We want to offer a small four-axis desktop robot arm with a gripper to schools and evening classes. They teach pick-and-place with it, and what they can buy now is either a toy or costs as much as a laptop. I expect about 20 a year, and parts and material should stay under 150 euros each. Teachers will repair it themselves with hand tools.

It has to pick up blocks of up to 100 g and 40 mm wide from the desk, 200 mm out from the axis it turns on, anywhere in a half circle. It should swing round at 90 degrees a second. Whatever it holds must stay upright while the arm moves, without the pupils having to program that, and it should go back to a taught spot within 5 mm. The base can take up to 380 by 140 mm of desk; the arm may swing out past it. Keep the whole thing under 1.5 kg so that it can be carried in one hand, but it has to stand on its own at full stretch, because we can't clamp anything to school desks.

It's for indoor use only. Commands come from a computer over USB, and power from a low-voltage plug-in adapter. A pupil must be able to stop it by hand at once, and it mustn't move when power comes back until somebody tells it to.

---

**What the desk asks of the arm**

The worst case is a 100 g block at full stretch, with the arm turned sideways over the narrow side of its base. I allow 70 g for wrist and gripper, 50 g for elbow and forearm, and 30 g for the upper arm. These masses are estimates. Two links of 100 mm, with the shoulder 20 mm ahead of the turning axis and the jaws about 42 mm ahead of the wrist pivots, reach 248 mm with the upper arm 60 degrees forward and the forearm level. With the jaws down on the desk they still reach about 240 mm.

**Keeping the block upright without software**

One option is a servo at each joint, with a further one to level the wrist. The shoulder would then carry every weight at its full distance, about 0.5 N·m with the extra servos.

Two parallelograms in series do better. The first, with pivots 40 mm apart, keeps the elbow block level. The second, with pivots 35 mm apart, keeps the wrist level. The forearm then only shifts as the upper arm swings, so the shoulder needs 0.235 kg × 9.81 × 0.1 m × sin 60° = 0.20 N·m. The elbow needs about 0.18 kg × 9.81 × 0.1 m = 0.18 N·m. The gripper's overhang loads the bars and not the motors.

**Motors within 150 euros and 1.5 kg**

Stepper motors would position more finely, but three of the usual size weigh over 0.8 kg and need drivers and homing switches. Hobby servos hold motor, gears, driver and potentiometer in 55 g. Three standard ones of 1 N·m at stall drive base, shoulder and elbow. Two micro servos of 0.18 N·m turn the wrist and close the gripper. I rate each joint at a third of its stall torque.

The elbow servo lies on the front shoulder axis. A 30 mm crank and a push rod parallel to the upper arm carry its motion to the forearm. That gives 0.33 N·m rated against 0.18 needed.

A shoulder servo on the rear axis would push its ears about 7 mm into the elbow servo's case. I move it 36 mm back and gear it 14 to 22 at module 2. The joint gets 1.4 N·m at stall and 0.47 rated, against 0.20. The servo turns 141 degrees for the arm's 90.

**Turning the base**

A servo under the turret measures 43 mm from floor to horn, would lift the whole arm, and would block the way for the leads. Gears beside the turret with 0.2 mm of play on an 18 mm radius would show as 2.7 mm at the jaws, 240 mm out, over half the allowance.

So a 0.8 mm braided cord runs between two equal grooves, 16.6 mm from axis to cord. It is fastened to both, so it can't slip. The base servo stands upright behind the turret, which puts its cord 46.8 mm above the plate, while the turret's groove is at 10.4 mm. Upside down, the servo would let the cord run straight, but would leave only about 7 mm under the pulley to reach its screw and knots. Instead, each strand bends over a fin and down through a rib of the cradle, in PTFE tube. The price is drag, estimated at 0.08 N·m.

Reaching 90 degrees a second in 0.15 s takes 0.011 kg·m² × 10.5 rad/s² = 0.12 N·m. The joint is rated at 0.23, a third of the 0.7 N·m that I count on at stall after the losses in the cord's guides. At 10 N in each strand the cord stays taut up to 2 × 10 N × 16.6 mm = 0.33 N·m.

The turret turns on a turned steel spindle in two 6802 ball bearings. Their centres are 6.8 mm apart, so the arm's 0.5 N·m puts 74 N on each. The spindle's 11 mm bore passes a servo plug, whose diagonal is 9.9 mm.

**Pivots that printed plastic can live with**

A screw running in a printed hole soon wears it oval. Every link pivot therefore has a brass sleeve of 3.94 mm, clamped by an M3 screw on a metal insert or against the crank's insert, while the link runs on it in an eye reamed to 4 mm with 0.2 mm of end play. The links are 8.5 by 4.5 mm and lie in layers 0.3 mm apart. Two of them are braced frames, which keep the arm from leaning sideways.

**The gripper**

The micro servo drives one finger 16 to 36, and stub teeth at the fingers' roots drive the other. The joint's 0.35 N·m at stall is shared, so each jaw presses with 0.175 N·m / 47 mm = 3.7 N. At a friction of 0.6, rubber pads hold 4.4 N against the block's 1 N. At rated torque they hold about 1.5 N. The jaws swivel 20 degrees inward and 10 outward, so they lie flat on straight-sided blocks up to 45 mm wide.

They reach 42 mm down from the top of the fingers and carry their pads at the lower end. Jaws of only 13 mm would hold beside the gripper plate, which reaches over their rear, so a 40 mm cube of 100 g would have its centre about 15 mm ahead of them. It would tip with 1 N × 15 mm = 15 N·mm, while the pads' friction, at a mean arm of about 4 mm, would resist with 6 N·mm at rated torque and 18 at stall, which the servo can't keep up for long. With the long jaws the cube fits under the plate and pinion, its centre between the pads, with 3.6 mm to spare.

Below the fingers the jaws are 3 mm thick and bend by about 0.4 mm at stall. With the twist of the fingers and the play of the pivots, I expect them to splay by about 4 degrees at rated torque. That leaves 1.3 N of the 1.5 N, against the block's 1 N.

**Making twenty a year**

Moulds can't pay at this volume. Flat laser-cut parts would need many added brackets for lugs, bosses and seats. Filament printing gives those in one piece, so the arm's structure is printed. PLA, the stiffer plastic, makes the links, cheeks and elbow block. PETG, which stands more warmth and shock, makes the flange, the gripper and the parts that carry servos or sit on their horns. Bearing seats and pivot eyes are reamed after printing. Sleeves and spindle are turned, and the jaw pads are laser-cut.

The base plate is routed from 20 mm MDF, which is cheap and supplies the weight that the arm needs. Plate, fixed gear and turret, about 1.0 kg, act at least 52 mm from the line of the feet: 0.51 N·m. The outstretched arm and block tip with 0.35 N·m.

**Leads, power and the stop**

The wrist and gripper leads follow hooks on the two frames. With the two turret leads they go down the spindle, where they twist, and along a duct under the plate. An outside adapter gives 6 V. A small controller takes USB commands, and a separate board fuses and pulses the five servos. The stop switch cuts the servos and their pulse driver but leaves the controller running. The driver wakes with all outputs off, and the controller waits for a start command.

**Building and mending it**

Flange and bearings go on the plate first. The turret, with both arm servos fitted, drops in and is held by a circlip from below. Then come the cheeks with their bars, elbow, forearm, wrist and gripper, and after them the cradle, cord and electronics. Nearly everything is screwed, and the servo leads are plugged, so a servo can be changed with hand tools. An M3 adjuster in the far cheek tightens the cord.

**Check against the brief**

- **Load of 100 g:** met on torque at every arm joint. The wrist servo's own bush carries the gripper, and its wear is to be tested.
- **40 mm blocks:** met by the sums above for width, at 45 mm, but for a full 40 mm cube of 100 g only if the pads grip it within about 1.8 mm of its centre. If splayed pads touch it only along their upper edges, friction at rated torque could resist tipping with 1.3 N × 3.3 mm = 4.3 N·mm, but it also carries the cube's 1 N. That leaves 4.3 × (1 − (1 / 1.3)²) = 1.8 N·mm, enough for a centre 1.8 mm ahead of the pads or behind them. An arm that returns up to 5 mm off its spot can miss that, and the cube then tips. The full cube so stays missed until longer pads or a stronger gripper servo resist 1 N × 5 mm = 5 N·mm while they carry it. Tall round things that stand up past the gripper plate fit only up to about 28 mm. How far the long jaws bend, twist the fingers and tilt on their pivots has to be tested before any arm goes to a school.
- **Reach of 200 mm at desk level:** met, about 240 mm with a 40 mm block.
- **Half circle:** met, 180 degrees.
- **90 degrees a second:** torque suffices; to be tested.
- **Upright load:** met for the hand, which the links keep level apart from pivot play; a heavy block gripped too far from its centre can still tip in the jaws, as above.
- **Return within 5 mm:** to be tested. Shoulder gear play alone gives 0.2 / 22 × 100 = 0.9 mm. The base servo turns the arm 1:1, so 1.4 degrees of error uses up all 5 mm at 200 mm; its play and dead band have to be measured first.
- **Base size:** met, 332 by 122 mm.
- **Mass:** met by estimate, 1.15 kg.
- **Standing free:** met by the sum above; hard stops are to be tested.
- **Indoor use:** met at room temperature; PLA, the first plastic here to soften, does so at about 55 °C.
- **USB and adapter:** met, with 6 V from outside and a mini USB socket. The base servo leaves room there for an angled plug only, so each arm needs such a cable.
- **Stop and restart:** missed for the stop. There are no brakes, so the arm sinks when stopped. Before any arm goes to a school, springs on the upper arm and the crank must balance it, so that the friction of the unpowered servos, which has to be measured, holds it with and without a block. The switch and the restart are still to be tested.
- **150 euros:** not costed. Hobby servos, printing without moulds and the MDF plate serve it, but the whole parts list, turned parts and servo board included, must be priced for 20 arms before release.
- **Repair with hand tools:** met for servos, links and cord.

Software alone keeps the crank and push rod 30 to 150 degrees apart, and the gripper off the plate, the turret and the desk. The forearm may droop 55 degrees at most, since beyond 58 the long jaws would run into the desk even with the upper arm upright. The controller raises the forearm before the upper arm leans right forward, and sets the upper arm upright before the forearm droops that far. The model doesn't yet have the balancing springs.

design.py (build123d, millimetres) builds the pieces and their assembly, and ends with product, the parts list, where each made piece names the folder of its shop programs. Its other words: bodies: what moves as one, the first standing still; joins: how the copies of a body hold; joints: a tree, each at 0 in the pose drawn; after: joints that move first; holds_by: the pair that keeps a setting, or hand, or load; flexible: thin and springy; stops: copies that meet at the end of a range; loops: pins that close a linkage; couples: gears, screws, belts and cables; cables: drawn only; order: each copy with the way it comes from, and how far; show: about six seconds of the product at work; in_place: wound, tied or threaded where it sits; yearly: how many are made in a year; spec: the ratings, loads, sizes and flows of such a product; drives: what moves each axis; tools: tool points with their payload. Part 1 of 3:

FILE: design.py
"""Desktop 4-axis printed robot arm: cord-driven base, two parallelograms, turning wrist and geared gripper."""

from math import acos, atan2, cos, degrees, pi, radians, sin, sqrt, tan

from build123d import *


UP = (Align.CENTER, Align.CENTER, Align.MIN)
DOWN = (Align.CENTER, Align.CENTER, Align.MAX)
NEAR, FAR = SIDES = (-1, 1)
GAP, END_PLAY = 0.3, 0.2  # between printed faces that pass each other; between an eye and the head or nut of its pivot
LAYER, LEDGE = 0.15, 0.15  # the printer's layer, and the step that it lays without support

BASE_TURN, LEAN, DROOP, WRIST_TURN = 20, 29.5, 32, 28

# Screw holes in printed pieces
M3_CLEAR, M3_CLOSE, M2_CLEAR, HEAD_ROOM = 3.4, 3.2, 2.3, 6.2
PILOT, SMALL_PILOT, TINY_PILOT = 2.4, 1.8, 1.4
M2_POCKET = 4.1  # across flats
SINK_D = 6.8  # ISO 10642 M3
PIVOT_INSERT_D, INSERT_D = 5, 4  # holes of the heat-set inserts, which are drawn at these sizes, without the knurl that melts in
PIVOT_INSERT_L, TIP_INSERT_L = 6, 3
LONG_INSERT_L, ROD_INSERT_L, ROOF_INSERT_L = 5.7, 4, 3

# Base plate; heights of all that stands on it count from its top
PLATE_FRONT, PLATE_W, PLATE_T = -64, 122, 20
PLATE_REAR = 268
FOOT_D, FOOT_H, FOOT_IN = 12, 4, 9
PLATE_PILOT, PLATE_PILOT_DEPTH, CLIP_PILOT_DEPTH, SPINDLE_WAY = 2, 15, 9, 23
DUCT_W, DUCT_DEEP, DUCT_WAY, DUCT_BEND, RISER_AT, RISER_D = 10, 7, 22.5, 65, (197, 7), 12  # the leads' duct in the underside
DUCT_CLIPS, DUCT_POCKET, DUCT_Z = (48, 100), 11, DUCT_DEEP - PLATE_T

# Standard servo, 40 x 20 with a 25-tooth spline; z = 0 is the seat of its grommets
SERVO_L, SERVO_W, SERVO_NOSE, SERVO_BELOW, SERVO_ABOVE = 40.4, 20, 10.1, 24.2, 12.5
SERVO_EARS, SERVO_HOLES, EAR_T, GROMMET_D, GROMMET_H = 54.5, (49.5, 10), 2.5, 6.6, 5.5
SERVO_COLLAR, SERVO_SPLINE_TOP, SERVO_SPLINE, SERVO_TEETH = 14.1, 17.9, 5.9, 25
SERVO_MID = SERVO_NOSE - SERVO_L / 2
SERVO_EAR_AT = [SERVO_MID + s * SERVO_HOLES[0] / 2 for s in (-1, 1)]
HORN_D, HORN_T, HORN_WEB, HORN_BOLT_R, HORN_SCREW_WAY = 29, 2, 1.2, 8.5, 9
HORN_FACE = SERVO_SPLINE_TOP + HORN_WEB
NUT_FLOOR = 3.5  # under the nuts that hold a piece to its horn
LEAD_UP = 4  # where the lead leaves, above the case's floor

# Micro servo, 23 x 12 with a 21-tooth spline; z = 0 is the underside of its ears
MICRO_L, MICRO_W, MICRO_NOSE, MICRO_BELOW, MICRO_ABOVE = 22.8, 12.2, 6.1, 15.9, 6.8
MICRO_EARS, MICRO_HOLES, MICRO_COLLAR, MICRO_SPLINE_TOP, MICRO_SPLINE, MICRO_TEETH = 32.3, 27.8, 10.8, 13.8, 4.8, 21
MICRO_MID = MICRO_NOSE - MICRO_L / 2
MICRO_EAR_AT = [MICRO_MID + s * MICRO_HOLES / 2 for s in (-1, 1)]
MICRO_HORN_FACE, MICRO_HUB_D, MICRO_HUB_H, MICRO_ARM_W, MICRO_ARM_T = MICRO_SPLINE_TOP + HORN_WEB, 7, 3.7, 3.6, 1.5
WRIST_HORN_REACH, GRIP_HORN_REACH = 15, 5.5

# Base bearing
FLANGE_D, FLANGE_T, FLANGE_SCREW_R, FLANGE_SCREWS, HUB_D, HUB_H = 52, 3.5, 22.3, 8, 34, 7
BEARING_BORE, BEARING_OD, BEARING_W, BEARING_INNER, BEARING_OUTER = 15, 24, 5, 17.9, 21.3  # 6802
POST_D, POST_H, BEARING_SEAT = 28.4, 11.8, 23.97
SPINDLE_BORE, SPINDLE_END, SPINDLE_SHOULDER, SPINDLE_HEAD, SPINDLE_HEAD_T, SPINDLE_LEAD = 11, -3, 17, 26, 2.7, 0.5
SPINDLE_SCREW_R, SPINDLE_SCREWS = 10.2, 4
CIRCLIP_GROOVE, CIRCLIP_GROOVE_W, CIRCLIP_T, CIRCLIP_LUG, CIRCLIP_BACK = 14.3, 1.1, 1, 3.6, 2.2  # DIN 471 15 x 1
CIRCLIP_Z = -GAP - CIRCLIP_T

# Cord drive, 1:1. Each strand is set to 10 N, stays taut up to 0.33 N m, and drags 0.04 N m in its liner
CORD_D, CORD_R, CORD_LOW, CORD_HOLE = 0.8, 16.6, 10.4, 1.6
GROOVE_FLOOR, GROOVE_SLOPES = 1.7, (0.75, 0.3)  # the two strands lie side by side
NECK_R, NECK_BOTTOM, PULLEY_R, PULLEY_T, PULLEY_PILOT, PULLEY_X = 18.3, 7.3, 19, 6.4, 0.6, 116.5
NECK_ANCHOR, PULLEY_ANCHOR = 110, 115  # each strand keeps 70 and 115 degrees of wrap at the end of the range
LINER_D, LINER_BORE, LINER_SHORT = 2, 1, 14  # PTFE tube, which ends so many degrees before the ends of its bends
ADJUSTER_EYE, ADJUSTER_EYE_L, ADJUSTER_L, ADJUSTER_Y, ADJUSTER_Z = 4, 5, 25, 21, 23  # it takes up 10 of cord
CRADLE_FRONT, CRADLE_WALL, CRADLE_BACK, CRADLE_NEAR, CRADLE_FOOT, CRADLE_TOP = 86, 99, 103.3, -38, 6, 24.5
RIB_W, FIN_W, FIN_BEND, LOW_BEND, FIN_GAP, SHELF_T = 7, 4.6, 10.3, 7, 1.5, 7
CRADLE_SCREWS, CRADLE_SEAT = [(92.5, 6), (92.5, -28)], 4.8
CRADLE_WEB = 3
CORD_HIGH = CRADLE_TOP + HORN_FACE + PULLEY_T / 2
CORD_DROP = CRADLE_BACK - FIN_BEND
FIN_CENTRE, LOW_CENTRE = (CRADLE_BACK, CORD_HIGH - FIN_BEND), (CORD_DROP - LOW_BEND, CORD_LOW + LOW_BEND)

# Linkage: (x, z) of the pivots in the arm's plane
LINK, SPAN, RISE, CRANK, SHOULDER_Z = 100, 40, 35, 30, 41.5
UPPER_WAY, FORE_WAY = 90 + LEAN, 180 + DROOP


def along(point, length, angle):
    return point[0] + length * cos(radians(angle)), point[1] + length * sin(radians(angle))


SHOULDER, SHOULDER_REAR = (-SPAN / 2, SHOULDER_Z), (SPAN / 2, SHOULDER_Z)
ELBOW, ELBOW_REAR = along(SHOULDER, LINK, UPPER_WAY), along(SHOULDER_REAR, LINK, UPPER_WAY)
ELBOW_TOP = along(ELBOW, RISE, 90)
WRIST, WRIST_TOP = along(ELBOW, LINK, FORE_WAY), along(ELBOW_TOP, LINK, FORE_WAY)
CRANK_PIN, ROD_PIN = along(SHOULDER, CRANK, FORE_WAY), along(ELBOW, CRANK, FORE_WAY)

# Layers, from the arm's middle plane outward
BAR_W, BAR_T, BRACE_W, BRACE_T = 8.5, 4.5, 4.5, 3.5
PIVOT_BORE, SLEEVE_D, SLEEVE_BORE, SLEEVE_WAY = 4, 3.94, 3.1, 4.2  # reamed eyes run on brass sleeves, each clamped on an insert
LUG_IN = 17
LUG_OUT = LUG_IN + PIVOT_INSERT_L
FORE_IN = LUG_OUT + GAP
FORE_OUT = FORE_IN + BAR_T
UPPER_IN = FORE_OUT + GAP
UPPER_OUT = UPPER_IN + BAR_T
CHEEK_IN, CHEEK_OUT = 36, 42
SHORT_SLEEVE, MIDDLE_SLEEVE, LONG_SLEEVE = FORE_OUT - LUG_OUT + END_PLAY, CHEEK_IN - UPPER_IN + END_PLAY, UPPER_OUT - LUG_OUT + END_PLAY
FORE_BRACES, REAR_BRACES = (16, 85.5), (22.5, 78.5)
FORE_HOOK_Y, REAR_HOOK_Y, HOOK_W, HOOK_H, HOOK_WALL = 0, 23.5, 7, 4.2, 1.3  # hooks for the leads

# Turret
FLOOR_Z, FLOOR_T, TURRET_HALF, FAR_FRONT = 12.3, 6, 24.6, -10
FLOOR_TOP, FLOOR_MID = FLOOR_Z + FLOOR_T, FLOOR_Z + FLOOR_T / 2
CHEEK_TOP, CHEEK_BOSS, CHEEK_SEAT = SHOULDER_Z + 5.8, 5.2, 39.5
CHEEK_SCREWS = {NEAR: (-17, 17), FAR: (-4, 17)}
TENON_X, TENON_L, TENON_H, TENON_DEEP = 5, 9, 2.4, 3
TURRET_CLIP = (11, 21)
ANCHORS = {s: along((0, 0), CORD_R, s * NECK_ANCHOR) for s in SIDES}
ADJUSTER = (ANCHORS[FAR][0], ADJUSTER_Z)

# Shoulder gears and servo bridge
MODULE, SECTOR_TEETH, PINION_TEETH, SHIFT, BACKLASH = 2, 22, 14, 0.2, 0.2
SECTOR_KEPT, PINION_KEPT, SECTOR_FIRST = 10, 9, -158.5
GEAR_FACE, SECTOR_T, PINION_T, SECTOR_SCREWS, SECTOR_SINK, REBATE_END = 35, 5, 6, (8.5, 16.5), 2, 27
DOWEL_D, DOWEL_L, DOWEL_DEEP, DOWEL_X = 3, 6, 3.3, 23
SECTOR_BACK = GEAR_FACE - SECTOR_T
SECTOR_PAD, SECTOR_EYE = SECTOR_BACK - 6.5, CHEEK_IN - LONG_SLEEVE + END_PLAY
PINION = (SHOULDER_REAR[0] + MODULE * (SECTOR_TEETH + PINION_TEETH) / 2, SHOULDER_Z)
PINION_TURN = 180 - (UPPER_WAY + SECTOR_FIRST + 2.5 * 360 / SECTOR_TEETH) * SECTOR_TEETH / PINION_TEETH
PINION_FIRST, PINION_BOLTS = -5 * 360 / PINION_TEETH, 48
BRIDGE_NEAR, BRIDGE_FAR = PINION_T - GEAR_FACE + HORN_FACE, 1.2
BRIDGE_MID = (BRIDGE_NEAR + BRIDGE_FAR) / 2
BRIDGE_FRONT, BRIDGE_REAR, BEAM_Z, BRIDGE_TOP = -38, 74.5, 23, 51.5
FRONT_LEG, REAR_LEG = (-27, -18.5), (10.5, TURRET_HALF)
BRIDGE_FOOT = (12, -22, 29)
BRIDGE_SEATS = [(-21.5, BRIDGE_MID, FLOOR_Z), (21.2, BRIDGE_MID, FLOOR_Z + 2.6), (19, -17.5, FLOOR_Z + 2.6)]

# Crank and push rod
ROD_SPLIT, SPLICE, SPLICE_END = 23, (40, 49), 4
CRANK_IN, CRANK_OUT, CRANK_TIP_R, COLLAR_D, CRANK_SINK = 17.7, ROD_SPLIT - GAP, 6.5, 9, 1
CRANK_HORN = BRIDGE_FAR + HORN_FACE
COLLAR_Y, COLLAR_T = FORE_IN - MIDDLE_SLEEVE, MIDDLE_SLEEVE - SHORT_SLEEVE

# Elbow block and wrist bracket
LUG_R, ELBOW_POST, ELBOW_FRAME_T, ELBOW_WINDOW, ELBOW_RAMP = 4.5, 5.7, 5.5, (29, 24.5), 10.5
WRIST_R, WRIST_POST, SHELF_Z, SHELF_TOP, SHELF_FRONT, WRIST_TIE = 4.7, -3.5, 4.5, 9.7, -12, (24.5, 30)
WRIST_AXIS = (-8.9, -MICRO_MID)

# Gripper: x and y from the wrist axis, z from the plane of the lower wrist pivots
WRIST_HORN_Z = SHELF_Z - MICRO_HORN_FACE
ADAPTER_TOP, ADAPTER_Z, ADAPTER_NOSE = -7.8, -12.6, 6.5
BODY_HALF, BODY_FRONT, POST_FRONT, BODY_REAR = 11.5, -24, 9.6, 18
ROOF_Z, GRIP_PLATE_TOP, GRIP_PLATE_Z, HANGER_SCREW = -16, -34.7, -38.2, (4, 7.9)
HANGER_SEAT, GRIP_X = ADAPTER_TOP - 2.4, -12.2
GRIP_SERVO_Z = GRIP_PLATE_TOP + EAR_T
GRIP_HORN_Z = GRIP_SERVO_Z - MICRO_HORN_FACE
GRIP_MODULE, GRIP_PINION_TEETH, GRIP_SECTOR_TEETH, GRIP_BACKLASH = 1, 16, 36, 0.2
ROOT_MODULE, ROOT_TEETH, ROOT_KEPT, ROOT_ADDENDUM, ROOT_DEDENDUM, ROOT_PRESSURE = 1.5, 8, 3, 0.9, 1.1, 25  # stub teeth between the fingers
ROOT_LEAD = 0.8  # the far finger's teeth are turned so that their closing flanks bear
TOOTH_FILLET = 0.4  # in modules, at the feet of the fingers' and the pinion's teeth, which bear the stalled servo at each grip
GRIP_PINION_T, GRIP_WEB, FINGER_SECTOR_SINK = 5.2, 1.6, 2.7
FINGER_Y, GRIP_CENTRES = ROOT_MODULE * ROOT_TEETH / 2, GRIP_MODULE * (GRIP_PINION_TEETH + GRIP_SECTOR_TEETH) / 2
FINGER_X = GRIP_X + sqrt(GRIP_CENTRES**2 - FINGER_Y**2)
GRIP_MESH = degrees(atan2(FINGER_Y, GRIP_X - FINGER_X))
FINGER_TOP = GRIP_PLATE_Z - GAP
FINGER_HUB, FAR_HUB_R, FINGER_RELIEF = 2 * BAR_T + GAP, 3.3, 1.5
FINGER_SLEEVE = GRIP_PLATE_TOP - FINGER_TOP + FINGER_HUB + END_PLAY / 2
FINGER_TIP, FINGER_BOSS, FINGER_BOSS_H, FINGER_SCREW = (-46, 9), 4.7, 5, (-12, 5.6)
GRIP_SHUT, GRIP_OPEN, TOE_IN, TOE_OUT = -9.5, 37.5, 20, 10  # a jaw swivels so far, and lies flat on blocks up to 45 wide
GRIP_PLATE_SCREW = (POST_FRONT + BODY_REAR) / 2
JAW_L, JAW_T, JAW_H, JAW_RIB = 14, 1.8, 42, 1.2  # so high that a 40 cube fits under the pinion's screw with its centre between the pads
JAW_BACK, JAW_DROP = FINGER_BOSS + END_PLAY, FINGER_BOSS_H + END_PLAY
JAW_FOOT = TIP_INSERT_L + SHORT_SLEEVE - JAW_DROP - END_PLAY / 2
PAD_H, PAD_T, PAD_MARGIN, PAD_R = 12, 1, 0.5, 1

# Controller holder
HOLDER_FRONT, HOLDER_NEAR, HOLDER_T, WALL_Y, WALL_T, WALL_H, WALL_FOOT, WALL_CREST = 146, -31, 4.5, 30, 3, 18.3, 181, 188
HOLDER_REAR, SWITCH_BOX, SWITCH_AT, SWITCH_PANEL = 266, (22, 28, 30), (249, 44), 2.4
HOLDER_SCREWS, HOLDER_SEAT = [(183, -4), (212, 20), (250, -18), (250, 18)], 2
NANO_L, NANO_W, NANO_HOLES, NANO_AT, NANO_Z = 43.2, 17.8, (40.6, 15.2), (168.5, -19.4), 7.6  # Arduino Nano
PCB_L, PCB_W, PCB_T, PCB_HOLES, PCB_AT, PCB_Z = 64, 56, 1.6, (56, 48), (231, 0), 9
HEADERS, LOGIC_AT, INLET_AT, STOP_AT = [(-19, 12 - 7 * k) for k in range(5)], (7, -19.5), (26.5, -12), (14, 22.5)
PIN_PITCH, PIN, PIN_HOLE, TERMINAL_PITCH, SERVO_WAYS, LOGIC_WAYS = 2.54, 0.64, 1.2, 5.08, 3, 7
HEADER_W, HEADER_H, LOCK_T, LOCK_H, PLUG_H = 5.8, 3.3, 0.9, 11.7, 12.8  # KK 254
NANO_HEADER = (3 * PIN_PITCH, 3 * PIN_PITCH)  # in the Nano's pins A4 to GND
CLIP_REACH, CLIP_R, CLIP_FOOT = 9, 3, 2.4
CLIP_LOOP = CLIP_R + CLIP_FOOT / 2

# Rocker switch 21 x 15
SWITCH_L, SWITCH_W, SWITCH_RIM, SWITCH_CUT_L, SWITCH_CUT_W, SWITCH_PANEL_MIN, SWITCH_PANEL_MAX = 21, 15, 2, 19.2, 13, 0.8, 2.5
SWITCH_DEPTH, SWITCH_TILT, SWITCH_TAB_W, SWITCH_TAB_L, SWITCH_TABS = 12.5, 10, 4.8, 7.5, [(0, 0), (7, 0)]

# Supply socket, barrel 5.5 x 2.5 with an M12 neck
JACK_AT, JACK_WALL, JACK_PANEL = (-44, 13.5), (12, 24), 5  # (y, z) at the holder's rear; half width and height of its wall
JACK_NECK, JACK_FLATS, JACK_L, JACK_FLANGE, JACK_FLANGE_H, JACK_NUT, JACK_NUT_H = 12, 11, 14, 13.8, 2, 14, 3
JACK_MOUTH, JACK_PIN, JACK_DEEP, JACK_TAG, JACK_TAGS = 6.3, 2.45, 10, (2.2, 0.4, 4.5), (0, 4)


# ---------------------------------------------------------------- features
def across(point, y, facing, angle=0):
    """A place on an axis across the arm: z points to the side that it faces, x at angle in the arm's plane."""
    return Location(Plane((point[0], y, point[1]), (cos(radians(angle)), 0, sin(radians(angle))), (0, facing, 0)))


def side_view(y):
    """Sketch plane with x and z of the arm; it extrudes toward -y."""
    return Plane.XZ.offset(-y)


def block(x, y, z, mode=Mode.ADD):
    with Locations((min(x), min(y), min(z))):
        Box(*(abs(b - a) for a, b in (x, y, z)), align=Align.MIN, mode=mode)


def outline(*corners, mode=Mode.ADD):
    area = sum(a[0] * b[1] - b[0] * a[1] for a, b in zip(corners, corners[1:] + corners[:1]))
    Polygon(*(corners if area > 0 else corners[::-1]), align=None, mode=mode)


def bore(d, depth, lead=0):
    Cylinder(d / 2, depth, align=DOWN, mode=Mode.SUBTRACT)
    if lead:
        Cone(d / 2, d / 2 + lead, lead, align=DOWN, mode=Mode.SUBTRACT)


def nut_pocket(flats, depth):
    add(Solid.extrude(Face(Wire.make_polygon([along((0, 0), flats / sqrt(3), 60 * k) for k in range(6)])), (0, 0, -depth)), mode=Mode.SUBTRACT)


def step_down(wide, narrow, depth):
    """Floor of a recess that opens downward in the printer: a ledge, then a chamfer."""
    rim = wide / 2 - LEDGE
    add(Solid.make_cone(rim, narrow / 2, rim - narrow / 2, Plane((0, 0, -depth), z_dir=(0, 0, -1))), mode=Mode.SUBTRACT)


def bridged_counterbore(d, head, depth):
    """Opens on the printer's bed: two crossed layers of bridges carry its floor."""
    bore(head, depth)
    Box(d, sqrt(head**2 - d**2) - 0.1, depth + LAYER, align=DOWN, mode=Mode.SUBTRACT)
    Box(d + 0.02, d + 0.02, depth + 2 * LAYER, align=DOWN, mode=Mode.SUBTRACT)


def insert_seat(length, way, depth):
    """Hole for a pivot's insert, which is melted in flush from this side, and the narrower way behind it."""
    bore(PIVOT_INSERT_D, length)
    bore(way, depth)
    step_down(PIVOT_INSERT_D, way, length)


def teeth(module, count, first, kept, backlash, shift=0, addendum=1, dedendum=1.25, pressure=20, rounded=False):
    """Root disc with kept involute teeth of a pitch of count, the first at that angle."""
    pitch = module * count / 2
    base, root, tip = pitch * cos(radians(pressure)), pitch + module * (shift - dedendum), pitch + module * (shift + addendum)
    involute = lambda r: tan(acos(base / r)) - acos(base / r)
    half = lambda r: degrees((module * (pi / 2 + 2 * shift * tan(radians(pressure))) - backlash / 2) / (2 * pitch) + involute(pitch) - involute(r))
    start = max(base, root + 0.1)
    radii = [start + (tip - start) * k / 4 for k in range(5)]
    with BuildSketch() as tooth:
        with BuildLine():
            flanks = [[along((0, 0), r, s * half(r)) for r in radii] for s in (-1, 1)]
            for flank in flanks:
                Spline(*flank)
            Line(flanks[0][-1], flanks[1][-1])
            Polyline(flanks[1][0], along((0, 0), root - 0.5, half(start)), along((0, 0), root - 0.5, -half(start)), flanks[0][0])
        make_face()
    with BuildSketch() as wheel:
        Circle(root)
        with PolarLocations(0, kept, first, kept * 360 / count):
            add(tooth.sketch)
        if rounded:
            feet = [along((0, 0), root, first + 360 * k / count + s * half(start)) for k in range(kept) for s in (-1, 1)]
            fillet([wheel.vertices().sort_by_distance(foot)[0] for foot in feet], TOOTH_FILLET * module)
    return wheel.sketch


def fan(radius, start, end, mode=Mode.ADD):
    """A slice of a disc between two angles."""
    rim = [along((0, 0), radius, a) for a in (start, (start + end) / 2, end)]
    add(Face(Wire([Edge.make_line((0, 0), rim[0]), Edge.make_three_point_arc(*rim), Edge.make_line(rim[2], (0, 0))])), mode=mode)


def spline(d, count):
    return [along((0, 0), d / 2 - 0.25 * (k % 2), 180 * k / count) for k in range(2 * count)]


def cord_groove(rim, z):
    floor = CORD_R - CORD_D / 2
    low, high = z - GROOVE_FLOOR / 2, z + GROOVE_FLOOR / 2
    return [(rim, low - (rim - floor) * GROOVE_SLOPES[0]), (floor, low), (floor, high), (rim, high + (rim - floor) * GROOVE_SLOPES[1])]


def cord_way(short=0):
    """A strand's way through the cradle, seen from the side, less so many degrees at each end."""
    with BuildLine(mode=Mode.PRIVATE) as line:
        low = CenterArc(LOW_CENTRE, LOW_BEND, 270 + short, 90 - short)
        high = CenterArc(FIN_CENTRE, FIN_BEND, 180, short - 90)
        Line(low @ 1, high @ 0)
    return line.wire()


def horn_holes(top, angle, pockets=True):
    """Way for the horn's centre screw, and two M2 bolts with their nuts."""
    with Locations((0, 0, top)):
        bore(HORN_SCREW_WAY, top)
        with PolarLocations(HORN_BOLT_R, 2, angle):
            bore(M2_CLEAR, top)
            if pockets:
                with Locations(Rot(0, 0, 90)):
                    nut_pocket(M2_POCKET, top - NUT_FLOOR)


def micro_horn_pocket(top, depth, reaches):
    with BuildSketch(Plane.XY.offset(top)) as pocket:
        Circle(MICRO_HUB_D / 2 + 0.15)
        with Locations((sum(reaches) / 2, 0)):
            SlotOverall(reaches[1] - reaches[0] + 0.3, MICRO_ARM_W + 0.2)
    extrude(pocket.sketch, -depth, mode=Mode.SUBTRACT)


# ---------------------------------------------------------------- base
PLATE_SCREWS = [along((0, 0), FLANGE_SCREW_R, 360 / FLANGE_SCREWS * k) for k in range(FLANGE_SCREWS)] + CRADLE_SCREWS + HOLDER_SCREWS
DUCT = [(0, 0), along((0, 0), DUCT_BEND, DUCT_WAY), RISER_AT]
DUCT_WAYS = [DUCT_WAY, degrees(atan2(DUCT[2][1] - DUCT[1][1], DUCT[2][0] - DUCT[1][0]))]
DUCT_GRIPS = [along(start, length, angle) for start, length, angle in zip(DUCT, DUCT_CLIPS, DUCT_WAYS)]
DUCT_POCKETS = [(grip, along(grip, DUCT_POCKET, angle - 90)) for grip, angle in zip(DUCT_GRIPS, DUCT_WAYS)]
DUCT_SCREWS = [along(grip, CLIP_REACH, angle - 90) for grip, angle in zip(DUCT_GRIPS, DUCT_WAYS)]


def make_base_plate():
    with BuildPart() as plate:
        block((PLATE_FRONT, PLATE_REAR), (-PLATE_W / 2, PLATE_W / 2), (-PLATE_T, 0))
        bore(SPINDLE_WAY, PLATE_T)
        with Locations(RISER_AT):
            bore(RISER_D, PLATE_T)
        with Locations(*PLATE_SCREWS):
            bore(PLATE_PILOT, PLATE_PILOT_DEPTH)
        for start, end in [*zip(DUCT, DUCT[1:]), *DUCT_POCKETS]:  # duct for the turret's leads, with a pocket for each clip
            with BuildSketch(Plane.XY.offset(DUCT_Z)):
                SlotCenterPoint((Vector(start) + Vector(end)) / 2, end, DUCT_W)
            extrude(amount=-DUCT_DEEP, mode=Mode.SUBTRACT)
        with Locations(*[Location((*p, DUCT_Z), (180, 0, 0)) for p in DUCT_SCREWS]):
            bore(PLATE_PILOT, CLIP_PILOT_DEPTH)
    return plate.part


def make_flange():
    with BuildPart() as flange:
        Cylinder(FLANGE_D / 2, FLANGE_T, align=UP)
        Cylinder(HUB_D / 2, HUB_H, align=UP)
        Cylinder(POST_D / 2, POST_H, align=UP)
        chamfer(flange.edges().group_by(Axis.Z)[-1], 0.4)
        with Locations(Pos(0, 0, POST_H), Rot(180, 0, 0)):  # the two bearings take the arm's weight and its moment without preload
            bore(BEARING_SEAT, BEARING_W, 0.3)
            bore(BEARING_OUTER + GAP, POST_H)
        with Locations(Rot(180, 0, 0)):
            step_down(BEARING_SEAT, BEARING_OUTER + GAP, BEARING_W)
        with Locations((0, 0, FLANGE_T)), PolarLocations(FLANGE_SCREW_R, FLANGE_SCREWS):
            bore(M3_CLEAR, FLANGE_T)
    return flange.part


SPINDLE_TOP = FLOOR_Z + SPINDLE_HEAD_T
SPINDLE_HOLES = [along((0, 0), SPINDLE_SCREW_R, 360 / SPINDLE_SCREWS * (k + 0.5)) for k in range(SPINDLE_SCREWS)]


def make_spindle():
    """Hollow, for the turret's leads; z = 0 is the top of the base plate."""
    r, head, inside, lead, groove = BEARING_BORE / 2, SPINDLE_HEAD / 2, SPINDLE_BORE / 2, SPINDLE_LEAD, CIRCLIP_Z + CIRCLIP_GROOVE_W
    with BuildPart() as spindle:
        with BuildSketch(Plane.XZ):
            outline((inside + lead, SPINDLE_END), (r - lead, SPINDLE_END), (r, SPINDLE_END + lead),
                    (r, CIRCLIP_Z), (CIRCLIP_GROOVE / 2, CIRCLIP_Z), (CIRCLIP_GROOVE / 2, groove), (r, groove),
                    (r, POST_H), (SPINDLE_SHOULDER / 2, POST_H), (SPINDLE_SHOULDER / 2, FLOOR_Z), (head, FLOOR_Z), (head, SPINDLE_TOP - lead), (head - lead, SPINDLE_TOP),
                    (inside + lead, SPINDLE_TOP), (inside, SPINDLE_TOP - lead), (inside, SPINDLE_END + lead))
        revolve(axis=Axis.Z)
        with Locations(*[(*p, SPINDLE_TOP) for p in SPINDLE_HOLES]):
            bore(3, SPINDLE_HEAD_T)
    return spindle.part


def make_cradle():
    servo_x = (CRADLE_WALL, PULLEY_X + SERVO_W / 2)
    far = CORD_R + RIB_W / 2
    with BuildPart() as rib:
        with BuildSketch(side_view(0)) as shape:
            outline((CRADLE_FRONT, 0), (CRADLE_BACK, 0), (CRADLE_BACK, CRADLE_TOP), (CRADLE_FRONT, CRADLE_TOP))
            fillet(shape.vertices().group_by(Axis.X)[0].sort_by(Axis.Y)[-1], 5)
        extrude(amount=RIB_W / 2, both=True)
        fillet(rib.edges().filter_by(GeomType.CIRCLE), 0.8)
    with BuildPart() as fin:
        with BuildSketch(side_view(0)), Locations(FIN_CENTRE):
            fan(FIN_BEND + 0.6, 90, 180)
            Rectangle(FIN_BEND + 0.6, FIN_CENTRE[1] - CRADLE_FOOT, align=(Align.MAX, Align.MAX))
        extrude(amount=FIN_W / 2, both=True)
        fillet(fin.edges().filter_by(GeomType.CIRCLE), 0.4)
    with BuildPart() as cradle:
        block((CRADLE_FRONT, CRADLE_BACK), (CRADLE_NEAR, far), (0, CRADLE_FOOT))
        fillet(cradle.edges().filter_by(Axis.Z).group_by(Axis.X)[0].sort_by(Axis.Y)[0], 6)
        block((CRADLE_WALL, CRADLE_BACK), (CRADLE_NEAR, far), (0, CRADLE_TOP))
        for y in ((CRADLE_NEAR, SERVO_NOSE - SERVO_L - GAP), (SERVO_NOSE + GAP, far)):
            block(servo_x, y, (CRADLE_TOP - SHELF_T, CRADLE_TOP))
        fillet(cradle.edges().filter_by(Axis.X).group_by(Axis.Z)[-1].sort_by(Axis.Y)[0], 0.8)
        block(servo_x, (far - CRADLE_WEB, far), (0, CRADLE_TOP))  # web that carries the cord's pull from the far shelf to the rib
        block((PULLEY_X - 2.8, PULLEY_X + 2.8), (SERVO_NOSE, SERVO_NOSE + 1.8), (0, CRADLE_TOP), Mode.SUBTRACT)  # way for the lead
        with Locations(*[(0, s * CORD_R) for s in SIDES]):
            add([rib.part, fin.part])
        for y, s in ((-far, NEAR), (RIB_W - far, FAR), (far - RIB_W, NEAR)):  # blends between ribs and wall
            with BuildSketch(Plane.XY.offset(CRADLE_FOOT)), Locations((CRADLE_WALL - 1, y + s)):
                Rectangle(2, 2)
                with Locations((-1, s)):
                    Circle(2, mode=Mode.SUBTRACT)
            extrude(amount=CRADLE_TOP - 1 - CRADLE_FOOT)
        with Locations((PULLEY_X, 0, CORD_HIGH - PULLEY_T)):  # room round the pulley
            Cylinder(PULLEY_R + FIN_GAP, 2 * PULLEY_T, align=UP, mode=Mode.SUBTRACT)
        for s in SIDES:  # each strand's groove over the fin and channel down through the rib; the steps at its ends keep the liner
            for width, short in ((CORD_D + 0.6, 0), (LINER_D + 0.2, LINER_SHORT - 1)):
                with BuildSketch(side_view(s * CORD_R)):
                    trace(cord_way(short), width)
                extrude(amount=width / 2, both=True, mode=Mode.SUBTRACT)
            with BuildSketch(Plane.YZ.offset(CRADLE_FRONT)), Locations((s * CORD_R, CORD_LOW)):
                outline((-2.2, -1.4), (2.2, -1.4), (0, 2.8))
            extrude(amount=0.6, mode=Mode.SUBTRACT)
        with Locations(*[(*p, CRADLE_FOOT) for p in CRADLE_SCREWS]):
            bore(M3_CLOSE, CRADLE_FOOT)
            bore(HEAD_ROOM, CRADLE_FOOT - CRADLE_SEAT)
        with Locations(*[(PULLEY_X + s * SERVO_HOLES[1] / 2, y, CRADLE_TOP) for s in SIDES for y in SERVO_EAR_AT]):
            bore(PILOT, SHELF_T)
    return cradle.part


def make_drive_pulley():
    """z = 0 lies on the horn, whose rim centres it."""
    dish_r, dish_z, seat_r = PULLEY_R - 4.3, PULLEY_T - 1.2, HORN_D / 2 + 0.1
    with BuildPart() as pulley:
        with BuildSketch(Plane.XZ):
            outline((0, 0), (seat_r, 0), (seat_r + 0.2, -PULLEY_PILOT), (PULLEY_R, -PULLEY_PILOT), *cord_groove(PULLEY_R, PULLEY_T / 2),
                    (PULLEY_R, PULLEY_T), (dish_r, PULLEY_T), (dish_r, dish_z), (0, dish_z))
        revolve(axis=Axis.Z)
        horn_holes(dish_z, 0)
        # each strand passes a hole of its own and is knotted in the dish
        with Locations(*[Rot(0, 0, s * PULLEY_ANCHOR) * Location((CORD_R + CORD_D / 2, 0, PULLEY_T / 2 - 0.5), (0, 125, 0)) for s in SIDES]):
            bore(CORD_HOLE, 6)
    return pulley.part


def make_cord_liner():
    path = Plane.XZ * cord_way(LINER_SHORT)
    with BuildPart() as liner:
        with BuildSketch(Plane(path @ 0, z_dir=path % 0)):
            Circle(LINER_D / 2)
            Circle(LINER_BORE / 2, mode=Mode.SUBTRACT)
        sweep(path=path)
    return liner.part


def make_drive_cord():
    with BuildPart() as cord:  # drawn as a closed loop, without its ends and their knots
        with BuildLine() as path:
            for s in SIDES:
                y = s * CORD_R
                Line((0, y, CORD_LOW), (CORD_DROP - LOW_BEND, y, CORD_LOW))
                TangentArc((CORD_DROP - LOW_BEND, y, CORD_LOW), (CORD_DROP, y, CORD_LOW + LOW_BEND), tangent=(1, 0, 0))
                Line((CORD_DROP, y, CORD_LOW + LOW_BEND), (CORD_DROP, y, CORD_HIGH - FIN_BEND))
                TangentArc((CORD_DROP, y, CORD_HIGH - FIN_BEND), (CRADLE_BACK, y, CORD_HIGH), tangent=(0, 0, 1))
                Line((CRADLE_BACK, y, CORD_HIGH), (PULLEY_X, y, CORD_HIGH))
            ThreePointArc((PULLEY_X, CORD_R, CORD_HIGH), (PULLEY_X + CORD_R, 0, CORD_HIGH), (PULLEY_X, -CORD_R, CORD_HIGH))
            ThreePointArc((0, CORD_R, CORD_LOW), (-CORD_R, 0, CORD_LOW), (0, -CORD_R, CORD_LOW))
        with BuildSketch(Plane(path.wire() @ 0, z_dir=path.wire() % 0)):
            Circle(CORD_D / 2)
        sweep(path=path.wire())
    return cord.part


# ---------------------------------------------------------------- turret; z = 0 is the top of the base plate
def make_turret_floor():
    skirt = POST_D / 2 + GAP
    with BuildPart() as floor:
        with BuildSketch(Plane.XY.offset(FLOOR_Z)):
            outline((-TURRET_HALF, -CHEEK_IN), (TURRET_HALF, -CHEEK_IN), (TURRET_HALF, CHEEK_IN), (FAR_FRONT, CHEEK_IN), (FAR_FRONT, BRIDGE_FAR), (-TURRET_HALF, BRIDGE_FAR))
            Circle(NECK_R)
        extrude(amount=FLOOR_T)
        with BuildSketch(Plane.XZ):  # the neck is the driven pulley, and a skirt round the bearings' post
            outline((skirt + 0.4, NECK_BOTTOM), (NECK_R, NECK_BOTTOM), *cord_groove(NECK_R, CORD_LOW), (NECK_R, FLOOR_Z), (skirt, FLOOR_Z), (skirt, NECK_BOTTOM + 0.4))
        revolve(axis=Axis.Z)
        with Locations(Location((0, 0, FLOOR_Z), (180, 0, 0))):  # seat of the spindle's head
            bore(SPINDLE_HEAD + 0.2, SPINDLE_HEAD_T, 0.3)
        with Locations((0, 0, FLOOR_TOP)):
            bore(SPINDLE_BORE, FLOOR_T, 1)
            with Locations(*SPINDLE_HOLES):
                bore(M3_CLEAR, FLOOR_T)
            with Locations(*ANCHORS.values()):  # the strands come up here: one ends in a knot, the other on the adjuster
                bore(CORD_HOLE, FLOOR_TOP - CORD_LOW)
        # room for the sector's lowest tooth
        block((11, TURRET_HALF), (-GEAR_FACE - GAP, SECTOR_T - GEAR_FACE + GAP), (FLOOR_TOP - 0.6, FLOOR_TOP), Mode.SUBTRACT)
        with Locations(across((CHEEK_SCREWS[NEAR][1], FLOOR_MID), -CHEEK_IN, NEAR)):  # the screw under that room bites only beyond it
            bore(M3_CLOSE, CHEEK_IN - SECTOR_BACK + 2 * GAP)
        for s in SIDES:
            with Locations(*[across((x, FLOOR_MID), s * CHEEK_IN, s) for x in CHEEK_SCREWS[s]]):
                bore(PILOT, 13.5)
            block((TENON_X - TENON_L / 2 - 0.1, TENON_X + TENON_L / 2 + 0.1), (s * CHEEK_IN, s * (CHEEK_IN - TENON_DEEP - GAP)), (FLOOR_MID - TENON_H / 2 - 0.1, FLOOR_MID + TENON_H / 2 + 0.1), Mode.SUBTRACT)
        with Locations(*[(x, y, FLOOR_TOP) for x, y, _ in BRIDGE_SEATS]):
            bore(M3_CLEAR, FLOOR_T)
        for seat in BRIDGE_SEATS[1:]:  # these heads are sunk, to pass over the cord
            with Locations(seat):
                bore(HEAD_ROOM - 0.4, seat[2] - FLOOR_Z)
        with Locations((*TURRET_CLIP, FLOOR_TOP)):
            bore(PILOT, FLOOR_T)
    return floor.part


def cheek(s):
    """Side plate of the turret, with both shoulder pivots."""
    rear_boss = (GEAR_FACE if s == NEAR else UPPER_OUT) + GAP
    with BuildPart() as plate:
        with BuildSketch(side_view(s * CHEEK_OUT)) as shape:
            foot = [(-TURRET_HALF, SHOULDER_Z), (-TURRET_HALF, FLOOR_Z)] if s == NEAR else [along(SHOULDER, CHEEK_BOSS - 0.5, 205), (FAR_FRONT, FLOOR_Z)]
            outline(*foot, (TURRET_HALF, FLOOR_Z), (TURRET_HALF, CHEEK_TOP), (SHOULDER[0] + 10, CHEEK_TOP), along(SHOULDER, CHEEK_BOSS - 0.1, 95))
            fillet(shape.vertices().group_by(Axis.X)[-1].sort_by(Axis.Y)[-1], 5)
            with Locations(SHOULDER):
                Circle(CHEEK_BOSS)
        extrude(amount=s * (CHEEK_OUT - CHEEK_IN))
        chamfer(plate.faces().sort_by(Axis.Y)[0 if s == NEAR else -1].edges(), 0.4)  # chamfered edges lie on the printer's bed
        for centre, radius, y in ((SHOULDER, CHEEK_BOSS, UPPER_OUT + GAP), (SHOULDER_REAR, 4.2, rear_boss)):
            with Locations(across(centre, s * CHEEK_IN, s)):
                Cylinder(radius, CHEEK_IN - y, align=DOWN)
            with Locations(across(centre, s * CHEEK_OUT, s)):
                insert_seat(PIVOT_INSERT_L, SLEEVE_WAY, CHEEK_OUT - y)
        if s == FAR:
            with Locations(across(ADJUSTER, CHEEK_OUT, FAR)):
                bore(M3_CLOSE, CHEEK_OUT - CHEEK_IN)
        block((TENON_X - TENON_L / 2, TENON_X + TENON_L / 2), (s * CHEEK_IN, s * (CHEEK_IN - TENON_DEEP)), (FLOOR_MID - TENON_H / 2, FLOOR_MID + TENON_H / 2))
        for x in CHEEK_SCREWS[s]:
            with Locations(across((x, FLOOR_MID), s * CHEEK_OUT, s)):
                bore(M3_CLOSE, CHEEK_OUT - CHEEK_IN)
                bridged_counterbore(M3_CLOSE, HEAD_ROOM + 0.6, CHEEK_OUT - CHEEK_SEAT)
    return plate.part


def make_near_cheek():
    return cheek(NEAR)


def make_far_cheek():
    return cheek(FAR)


ELBOW_SERVO_EARS = [(SHOULDER[0] - x, SHOULDER_Z + s * SERVO_HOLES[1] / 2) for x in SERVO_EAR_AT for s in SIDES]
SHOULDER_SERVO_EARS = [(PINION[0] + x, SHOULDER_Z + s * SERVO_HOLES[1] / 2) for x in SERVO_EAR_AT for s in SIDES]


def make_servo_bridge():
    bed = SHOULDER_Z - SERVO_W / 2 - 0.2
    bays = [(SHOULDER[0] - SERVO_NOSE, SHOULDER[0] - SERVO_NOSE + SERVO_L), (PINION[0] + SERVO_NOSE - SERVO_L, PINION[0] + SERVO_NOSE)]
    with BuildPart() as bridge:
        with BuildSketch(side_view(BRIDGE_FAR)) as shape:
            outline((BRIDGE_FRONT, BEAM_Z), (FRONT_LEG[0], BEAM_Z), (FRONT_LEG[0], FLOOR_MID), (-TURRET_HALF - 0.1, FLOOR_MID), (-TURRET_HALF - 0.1, FLOOR_TOP),
                    (FRONT_LEG[1], FLOOR_TOP), (FRONT_LEG[1], BEAM_Z), (REAR_LEG[0], BEAM_Z), (REAR_LEG[0], FLOOR_TOP), (REAR_LEG[1] + 12, FLOOR_TOP),
                    (BRIDGE_REAR, BEAM_Z + 3), (BRIDGE_REAR, BRIDGE_TOP), (BRIDGE_FRONT, BRIDGE_TOP))
            fillet(shape.vertices().group_by(Axis.Y)[-1], 2.5)
            for x0, x1 in bays:
                outline((x0 - 0.2, bed), (x1 + 0.2, bed), (x1 + 0.2, BRIDGE_TOP), (x0 - 0.2, BRIDGE_TOP), mode=Mode.SUBTRACT)
        extrude(amount=BRIDGE_FAR - BRIDGE_NEAR)
        block((BRIDGE_FOOT[0], TURRET_HALF), (BRIDGE_FOOT[1], BRIDGE_NEAR), (FLOOR_TOP, BRIDGE_FOOT[2]))
        with Locations(across((bays[0][0], SHOULDER_Z), BRIDGE_MID, FAR)):  # notch that lets the servo's lead pass
            Box(6, 3, BRIDGE_FAR - BRIDGE_NEAR, mode=Mode.SUBTRACT)
        block((-SPINDLE_BORE / 2, SPINDLE_BORE / 2), (BRIDGE_MID, BRIDGE_FAR), (BEAM_Z, BEAM_Z + 5), Mode.SUBTRACT)  # room to pass the leads' plugs into the spindle
        for ear in ELBOW_SERVO_EARS + SHOULDER_SERVO_EARS:
            with Locations(across(ear, BRIDGE_FAR, FAR)):
                bore(M3_CLEAR if ear[0] < SHOULDER[0] else PILOT, BRIDGE_FAR - BRIDGE_NEAR)
        with Locations(*[Location((x, y, FLOOR_TOP), (180, 0, 0)) for x, y, _ in BRIDGE_SEATS]):
            bore(PILOT, 11)
    return bridge.part


def make_shoulder_sector():
    """x runs along the rear frame."""
    last = SECTOR_FIRST + (SECTOR_KEPT - 1) * 360 / SECTOR_TEETH
    with BuildPart() as sector:
        with BuildSketch():
            add(teeth(MODULE, SECTOR_TEETH, SECTOR_FIRST, SECTOR_KEPT, BACKLASH, -SHIFT))
            fan(REBATE_END + 2, SECTOR_FIRST - 7, last + 7, Mode.INTERSECT)
            Circle(BAR_W / 2 + 0.5)
            outline((0, -BAR_W / 2), (REBATE_END - 3, -BAR_W / 2), (REBATE_END - GAP, 0), (REBATE_END - 3, BAR_W / 2), (0, BAR_W / 2))
        extrude(amount=SECTOR_T)
        with BuildSketch(Plane.XY.offset(SECTOR_T)) as pockets:
            fan(16.5, SECTOR_FIRST + 2, -96)
            fan(16.5, -83, -33)
            Circle(8, mode=Mode.SUBTRACT)
            fillet(pockets.vertices(), 1)
        extrude(amount=-2, mode=Mode.SUBTRACT)
        with Locations((0, 0, SECTOR_T)):
            bore(PIVOT_BORE, SECTOR_T, 0.3)
            with Locations(*[(x, 0) for x in SECTOR_SCREWS]):
                bore(M3_CLEAR, SECTOR_T)
                bore(HEAD_ROOM - 0.2, SECTOR_SINK)
        with Locations(Location((DOWEL_X, 0, 0), (180, 0, 0))):  # dowel and pivot sleeve carry the torque into the frame
            bore(DOWEL_D, DOWEL_DEEP, 0.3)
    return sector.part


def make_shoulder_pinion():
    with BuildPart() as pinion:
        with BuildSketch():
            add(teeth(MODULE, PINION_TEETH, PINION_FIRST, PINION_KEPT, BACKLASH, SHIFT, 0.9))
            fan(12.8, PINION_FIRST + (PINION_KEPT - 0.5) * 360 / PINION_TEETH, PINION_FIRST + 360)
        extrude(amount=PINION_T)
        horn_holes(PINION_T, PINION_BOLTS)
    return pinion.part


def make_elbow_crank():
    """z = 0 is its outer face; the horn lies in the recess."""
    thick, hub_r = CRANK_OUT - CRANK_IN, HORN_D / 2
    with BuildPart() as crank:
        with BuildSketch():
            Circle(hub_r - 1)
            with Locations((CRANK, 0)):
                Circle(CRANK_TIP_R)
            outline((0, -CRANK_TIP_R - 3), (CRANK, -CRANK_TIP_R), (CRANK, CRANK_TIP_R), (0, CRANK_TIP_R + 3))
        extrude(amount=thick)
        fillet(crank.edges().group_by(Axis.Z)[-1], 0.6)
        with Locations((0, 0, thick)):
            bore(HORN_D + 0.3, CRANK_HORN - CRANK_IN)
            with Locations((CRANK, 0)):
                bore(INSERT_D, thick)
                bore(COLLAR_D, CRANK_SINK)
        horn_holes(thick, 0, pockets=False)
    return crank.part


# ---------------------------------------------------------------- links; x runs from pivot to pivot
def bar(start, end, pivots, holes=(), hole=M3_CLOSE):
    with BuildPart() as link:
        with BuildSketch(), Locations(((start + end) / 2, 0)):
            SlotOverall(end - start, BAR_W)
        extrude(amount=BAR_T)
        with Locations(*[(x, 0, BAR_T) for x in pivots]):
            bore(PIVOT_BORE, BAR_T, 0.3)
        for x in holes:
            with Locations((x, 0, BAR_T)):
                bore(hole, BAR_T)
    return link.part


def make_link_bar():
    return bar(-BAR_W / 2, LINK + BAR_W / 2, (0, LINK))


def make_lift_bar():
    return bar(-BAR_W / 2, LINK + BAR_W / 2, (0, LINK), (CRANK,), INSERT_D)


def make_upper_push_rod():
    return bar(-BAR_W / 2, SPLICE[1] + SPLICE_END + 1, (0,), SPLICE)


def make_lower_push_rod():
    return bar(-BAR_W / 2, LINK - SPLICE[0] + SPLICE_END, (0,), [LINK - x for x in SPLICE])


def make_rod_collar():
    with BuildPart() as collar:
        Cylinder(COLLAR_D / 2, COLLAR_T, align=DOWN)
        bore(SLEEVE_WAY, COLLAR_T)
    return collar.part


def frame(inner, braces, hook_y):
    """Two rails, tied by two cross bars and a cross of braces that lie flush with one edge."""
    with BuildPart() as truss:
        for s in SIDES:
            with BuildSketch(side_view(s * inner)), Locations((LINK / 2, 0)):
                SlotCenterToCenter(LINK, BAR_W)
            extrude(amount=-s * BAR_T)
        with BuildSketch(Plane.XY.offset(-BAR_W / 2)):
            with Locations(*[(x, 0) for x in braces]):
                Rectangle(BRACE_W, 2 * inner)
            for s in SIDES:
                outline((braces[0] + 1, s * inner), (braces[0] + 8, s * inner), (braces[1] - 1, -s * inner), (braces[1] - 8, -s * inner))
        extrude(amount=BRACE_T)
        for x in braces:
            with BuildSketch(Plane.YZ.offset(x)), Locations((hook_y, BRACE_T - BAR_W / 2)):
                Rectangle(HOOK_W, HOOK_H, align=UP[1:])
                Rectangle(HOOK_W - 2 * HOOK_WALL, HOOK_H - HOOK_WALL, align=UP[1:], mode=Mode.SUBTRACT)
                Rectangle(HOOK_WALL, HOOK_H, align=UP[1:], mode=Mode.SUBTRACT)
            extrude(amount=BRACE_W / 2, both=True)
        with Locations(*[across((x, 0), s * (inner + BAR_T), s) for x in (0, LINK) for s in SIDES]):
            bore(PIVOT_BORE, BAR_T, 0.3)
    return truss.part


def make_forearm_frame():
    return frame(FORE_IN, FORE_BRACES, FORE_HOOK_Y)


def make_rear_frame():
    with BuildPart() as truss:
        add(frame(UPPER_IN, REAR_BRACES, REAR_HOOK_Y))
        # the near rail steps inward to take the sector; its eye lies beside the sector's, on the same sleeve
        block((-BAR_W, REBATE_END), (-UPPER_OUT, -UPPER_IN), (-BAR_W / 2, BAR_W / 2), Mode.SUBTRACT)
        with BuildSketch(side_view(-SECTOR_EYE)), Locations((BAR_W / 2, 0)):
            SlotCenterToCenter(BAR_W, BAR_W)
        extrude(amount=SECTOR_BACK - SECTOR_EYE)
        with BuildSketch(Plane.XY.offset(-BAR_W / 2)):
            outline((BAR_W / 2, -SECTOR_BACK), (BAR_W / 2, -SECTOR_PAD), (REBATE_END + 2, -SECTOR_PAD), (REBATE_END + 8, -UPPER_IN), (REBATE_END + 8, -SECTOR_BACK))
        extrude(amount=BAR_W)
        with Locations(across((0, 0), -SECTOR_BACK, NEAR)):
            bore(PIVOT_BORE, SECTOR_BACK - SECTOR_EYE, 0.3)
            with Locations(*[(x, 0) for x in SECTOR_SCREWS]):
                bore(INSERT_D, SECTOR_BACK - SECTOR_PAD)
            with Locations((DOWEL_X, 0)):
                bore(DOWEL_D, DOWEL_DEEP, 0.3)
    return truss.part


def make_elbow_block():
    """The origin is the front lower pivot."""
    slope = degrees(atan2(SPAN, RISE))
    front = (-LUG_R, ELBOW_FRAME_T - LUG_R)
    with BuildPart() as elbow:
        for s in SIDES:
            with BuildSketch(side_view(s * LUG_IN)):
                with Locations((0, 0), (SPAN, 0), (0, RISE)):
                    Circle(LUG_R)
                outline((0, -LUG_R), (SPAN, -LUG_R), along((SPAN, 0), LUG_R, slope), along((0, RISE), LUG_R, slope), (0, RISE + LUG_R), (-LUG_R, RISE + LUG_R), (-LUG_R, 0))
                outline((ELBOW_POST, LUG_R), (ELBOW_WINDOW[0], LUG_R), (ELBOW_POST, ELBOW_WINDOW[1]), mode=Mode.SUBTRACT)
            extrude(amount=-s * PIVOT_INSERT_L)
            # boss that carries the rear frame in the outer layer, and its ramp
            with BuildSketch(side_view(s * LUG_OUT)):
                with Locations((SPAN, 0)):
                    Circle(LUG_R)
                outline((SPAN - ELBOW_RAMP - 3, -LUG_R), (SPAN, -LUG_R), along((SPAN, 0), LUG_R, slope), along(along((SPAN, 0), LUG_R, slope), ELBOW_RAMP + 3, slope + 90))
            extrude(amount=-s * (FORE_OUT - LUG_OUT))
            with BuildSketch(Plane(Location((SPAN, 0, 0), (0, (90 - slope) / 2, 0)))):
                outline((-ELBOW_RAMP, s * LUG_OUT), (-LUG_R, s * FORE_OUT), (-2 * ELBOW_RAMP, s * FORE_OUT), (-2 * ELBOW_RAMP, s * LUG_OUT))
            extrude(amount=RISE, both=True, mode=Mode.SUBTRACT)
        with BuildSketch(Plane.XZ):  # lower tie, behind the screws' ends
            outline((front[0], 3.5), (1.2, 3.5), (9.2, -LUG_R), (11, -LUG_R), (11, LUG_R), (front[1], 9.5), (front[0], 9.5))
        extrude(amount=LUG_IN, both=True)
        with BuildSketch(Plane.YZ.offset(front[0])):  # upper tie and two braces
            with Locations((0, 28)):
                Rectangle(2 * LUG_IN, 4)
            for s in SIDES:
                outline((0, 9.5), (s * 7, 9.5), (s * LUG_IN, 19), (s * LUG_IN, 26))
        extrude(amount=ELBOW_FRAME_T)
        for s in SIDES:
            with Locations(*[across(p, s * y, s) for p, y in (((0, 0), LUG_OUT), ((SPAN, 0), FORE_OUT), ((0, RISE), LUG_OUT))]):
                bore(PIVOT_INSERT_D, PIVOT_INSERT_L)
            with Locations(across((SPAN, 0), s * FORE_OUT, s)):
                bore(M3_CLEAR, FORE_OUT - LUG_IN)
    return elbow.part

def make_wrist_bracket():
    """The origin is the lower pivot."""
    x = WRIST_AXIS[0]
    with BuildPart() as bracket:
        for s in SIDES:
            with BuildSketch(side_view(s * LUG_IN)):
                with Locations((0, 0), (0, RISE)):
                    Circle(WRIST_R)
                outline((WRIST_POST, 0), (WRIST_R, 0), (WRIST_R, RISE + WRIST_R), (0, RISE + WRIST_R), (WRIST_POST, RISE))
            extrude(amount=-s * PIVOT_INSERT_L)
        with BuildSketch(Plane.YZ.offset(1)):  # tie and two braces
            with Locations((0, sum(WRIST_TIE) / 2)):
                Rectangle(2 * LUG_IN, WRIST_TIE[1] - WRIST_TIE[0])
            for s in SIDES:
                outline((s * 4, SHELF_TOP), (s * 10, SHELF_TOP), (s * LUG_IN, 16), (s * LUG_IN, 21.5))
        extrude(amount=WRIST_R - 1)
        with BuildSketch(Plane.XY.offset(SHELF_Z)):
            outline((WRIST_R, -LUG_OUT), (WRIST_R, LUG_IN), (x - 1.5, LUG_IN), (SHELF_FRONT, LUG_IN - 1.5), (SHELF_FRONT, -LUG_IN), (x, -LUG_OUT))
            with Locations((x, 0)):
                Rectangle(MICRO_W + 0.4, MICRO_L + 0.4, mode=Mode.SUBTRACT)
        extrude(amount=SHELF_TOP - SHELF_Z)
        with Locations(*[(x, WRIST_AXIS[1] + y, SHELF_TOP) for y in MICRO_EAR_AT]):
            bore(SMALL_PILOT, SHELF_TOP - SHELF_Z)
        with Locations(*[across((0, z), s * LUG_OUT, s) for z in (0, RISE) for s in SIDES]):
            bore(PIVOT_INSERT_D, PIVOT_INSERT_L)
    return bracket.part


# ---------------------------------------------------------------- gripper
HANGER_INSERTS = [*[(FINGER_X, s * FINGER_Y) for s in SIDES], (GRIP_PLATE_SCREW, 0)]


def gripper_head():
    with BuildSketch() as head:
        with Locations((BODY_REAR / 2, 0)):
            RectangleRounded(BODY_REAR, 2 * BODY_HALF, 1.5)
        Circle(ADAPTER_NOSE)
    return head.sketch


def make_wrist_adapter():
    with BuildPart() as adapter:
        extrude(Pos(0, 0, ADAPTER_Z) * gripper_head(), ADAPTER_TOP - ADAPTER_Z)
        micro_horn_pocket(ADAPTER_TOP, ADAPTER_TOP - WRIST_HORN_Z, (-MICRO_ARM_W / 2, WRIST_HORN_REACH))
        with Locations((0, 0, ADAPTER_TOP)):
            bore(M2_CLEAR, ADAPTER_TOP - ADAPTER_Z)
            with Locations(*[(HANGER_SCREW[0], s * HANGER_SCREW[1]) for s in SIDES]):
                bore(M3_CLOSE, ADAPTER_TOP - ADAPTER_Z)
                bore(HEAD_ROOM - 0.3, ADAPTER_TOP - HANGER_SEAT)
    return adapter.part


def make_gripper_hanger():
    with BuildPart() as hanger:
        extrude(Pos(0, 0, ROOF_Z) * gripper_head(), ADAPTER_Z - ROOF_Z)
        with BuildSketch(Plane.XY.offset(GRIP_PLATE_TOP)):
            add(gripper_head())
            split(bisect_by=Plane.YZ.offset(POST_FRONT))
        extrude(amount=ROOF_Z - GRIP_PLATE_TOP)
        for s in SIDES:  # gussets beside the servo
            with BuildSketch(side_view(s * BODY_HALF)):
                outline((POST_FRONT, ROOF_Z), (POST_FRONT - 3.5, ROOF_Z), (POST_FRONT, ROOF_Z - 8))
                outline((POST_FRONT, GRIP_PLATE_TOP), (POST_FRONT - 5, GRIP_PLATE_TOP), (POST_FRONT, ROOF_Z - 8))
            extrude(amount=s * 3)
        with Locations((0, 0, ADAPTER_Z)):
            bore(5.5, ADAPTER_Z - ROOF_Z)  # way to the horn's screw
            with Locations(*[(HANGER_SCREW[0], s * HANGER_SCREW[1]) for s in SIDES]):
                bore(INSERT_D, ADAPTER_Z - ROOF_Z)
        with Locations(*[Location((*p, GRIP_PLATE_TOP), (180, 0, 0)) for p in HANGER_INSERTS]):
            bore(INSERT_D, 9, 0.3)
    return hanger.part


def make_gripper_plate():
    thick = GRIP_PLATE_TOP - GRIP_PLATE_Z
    with BuildPart() as plate:
        with BuildSketch(Plane.XY.offset(GRIP_PLATE_Z)):
            with Locations(((BODY_FRONT + BODY_REAR) / 2, 0)):
                RectangleRounded(BODY_REAR - BODY_FRONT, 2 * BODY_HALF, 1.5)
            with Locations((GRIP_X - MICRO_MID, 0)):
                Rectangle(MICRO_L + 0.4, MICRO_W + 0.4, mode=Mode.SUBTRACT)
        extrude(amount=thick)
        with Locations(*[(GRIP_X - x, 0, GRIP_PLATE_TOP) for x in MICRO_EAR_AT]):
            bore(SMALL_PILOT, thick)
        with Locations(*[Location((FINGER_X, s * FINGER_Y, GRIP_PLATE_Z), (180, 0, 0)) for s in SIDES]):  # the fingers' sleeves pass here and locate it
            bore(PIVOT_BORE, thick, 0.3)
        with Locations(Location((GRIP_PLATE_SCREW, 0, GRIP_PLATE_Z), (180, 0, 0))):
            bore(M3_CLOSE, thick, (SINK_D - M3_CLOSE) / 2)
    return plate.part
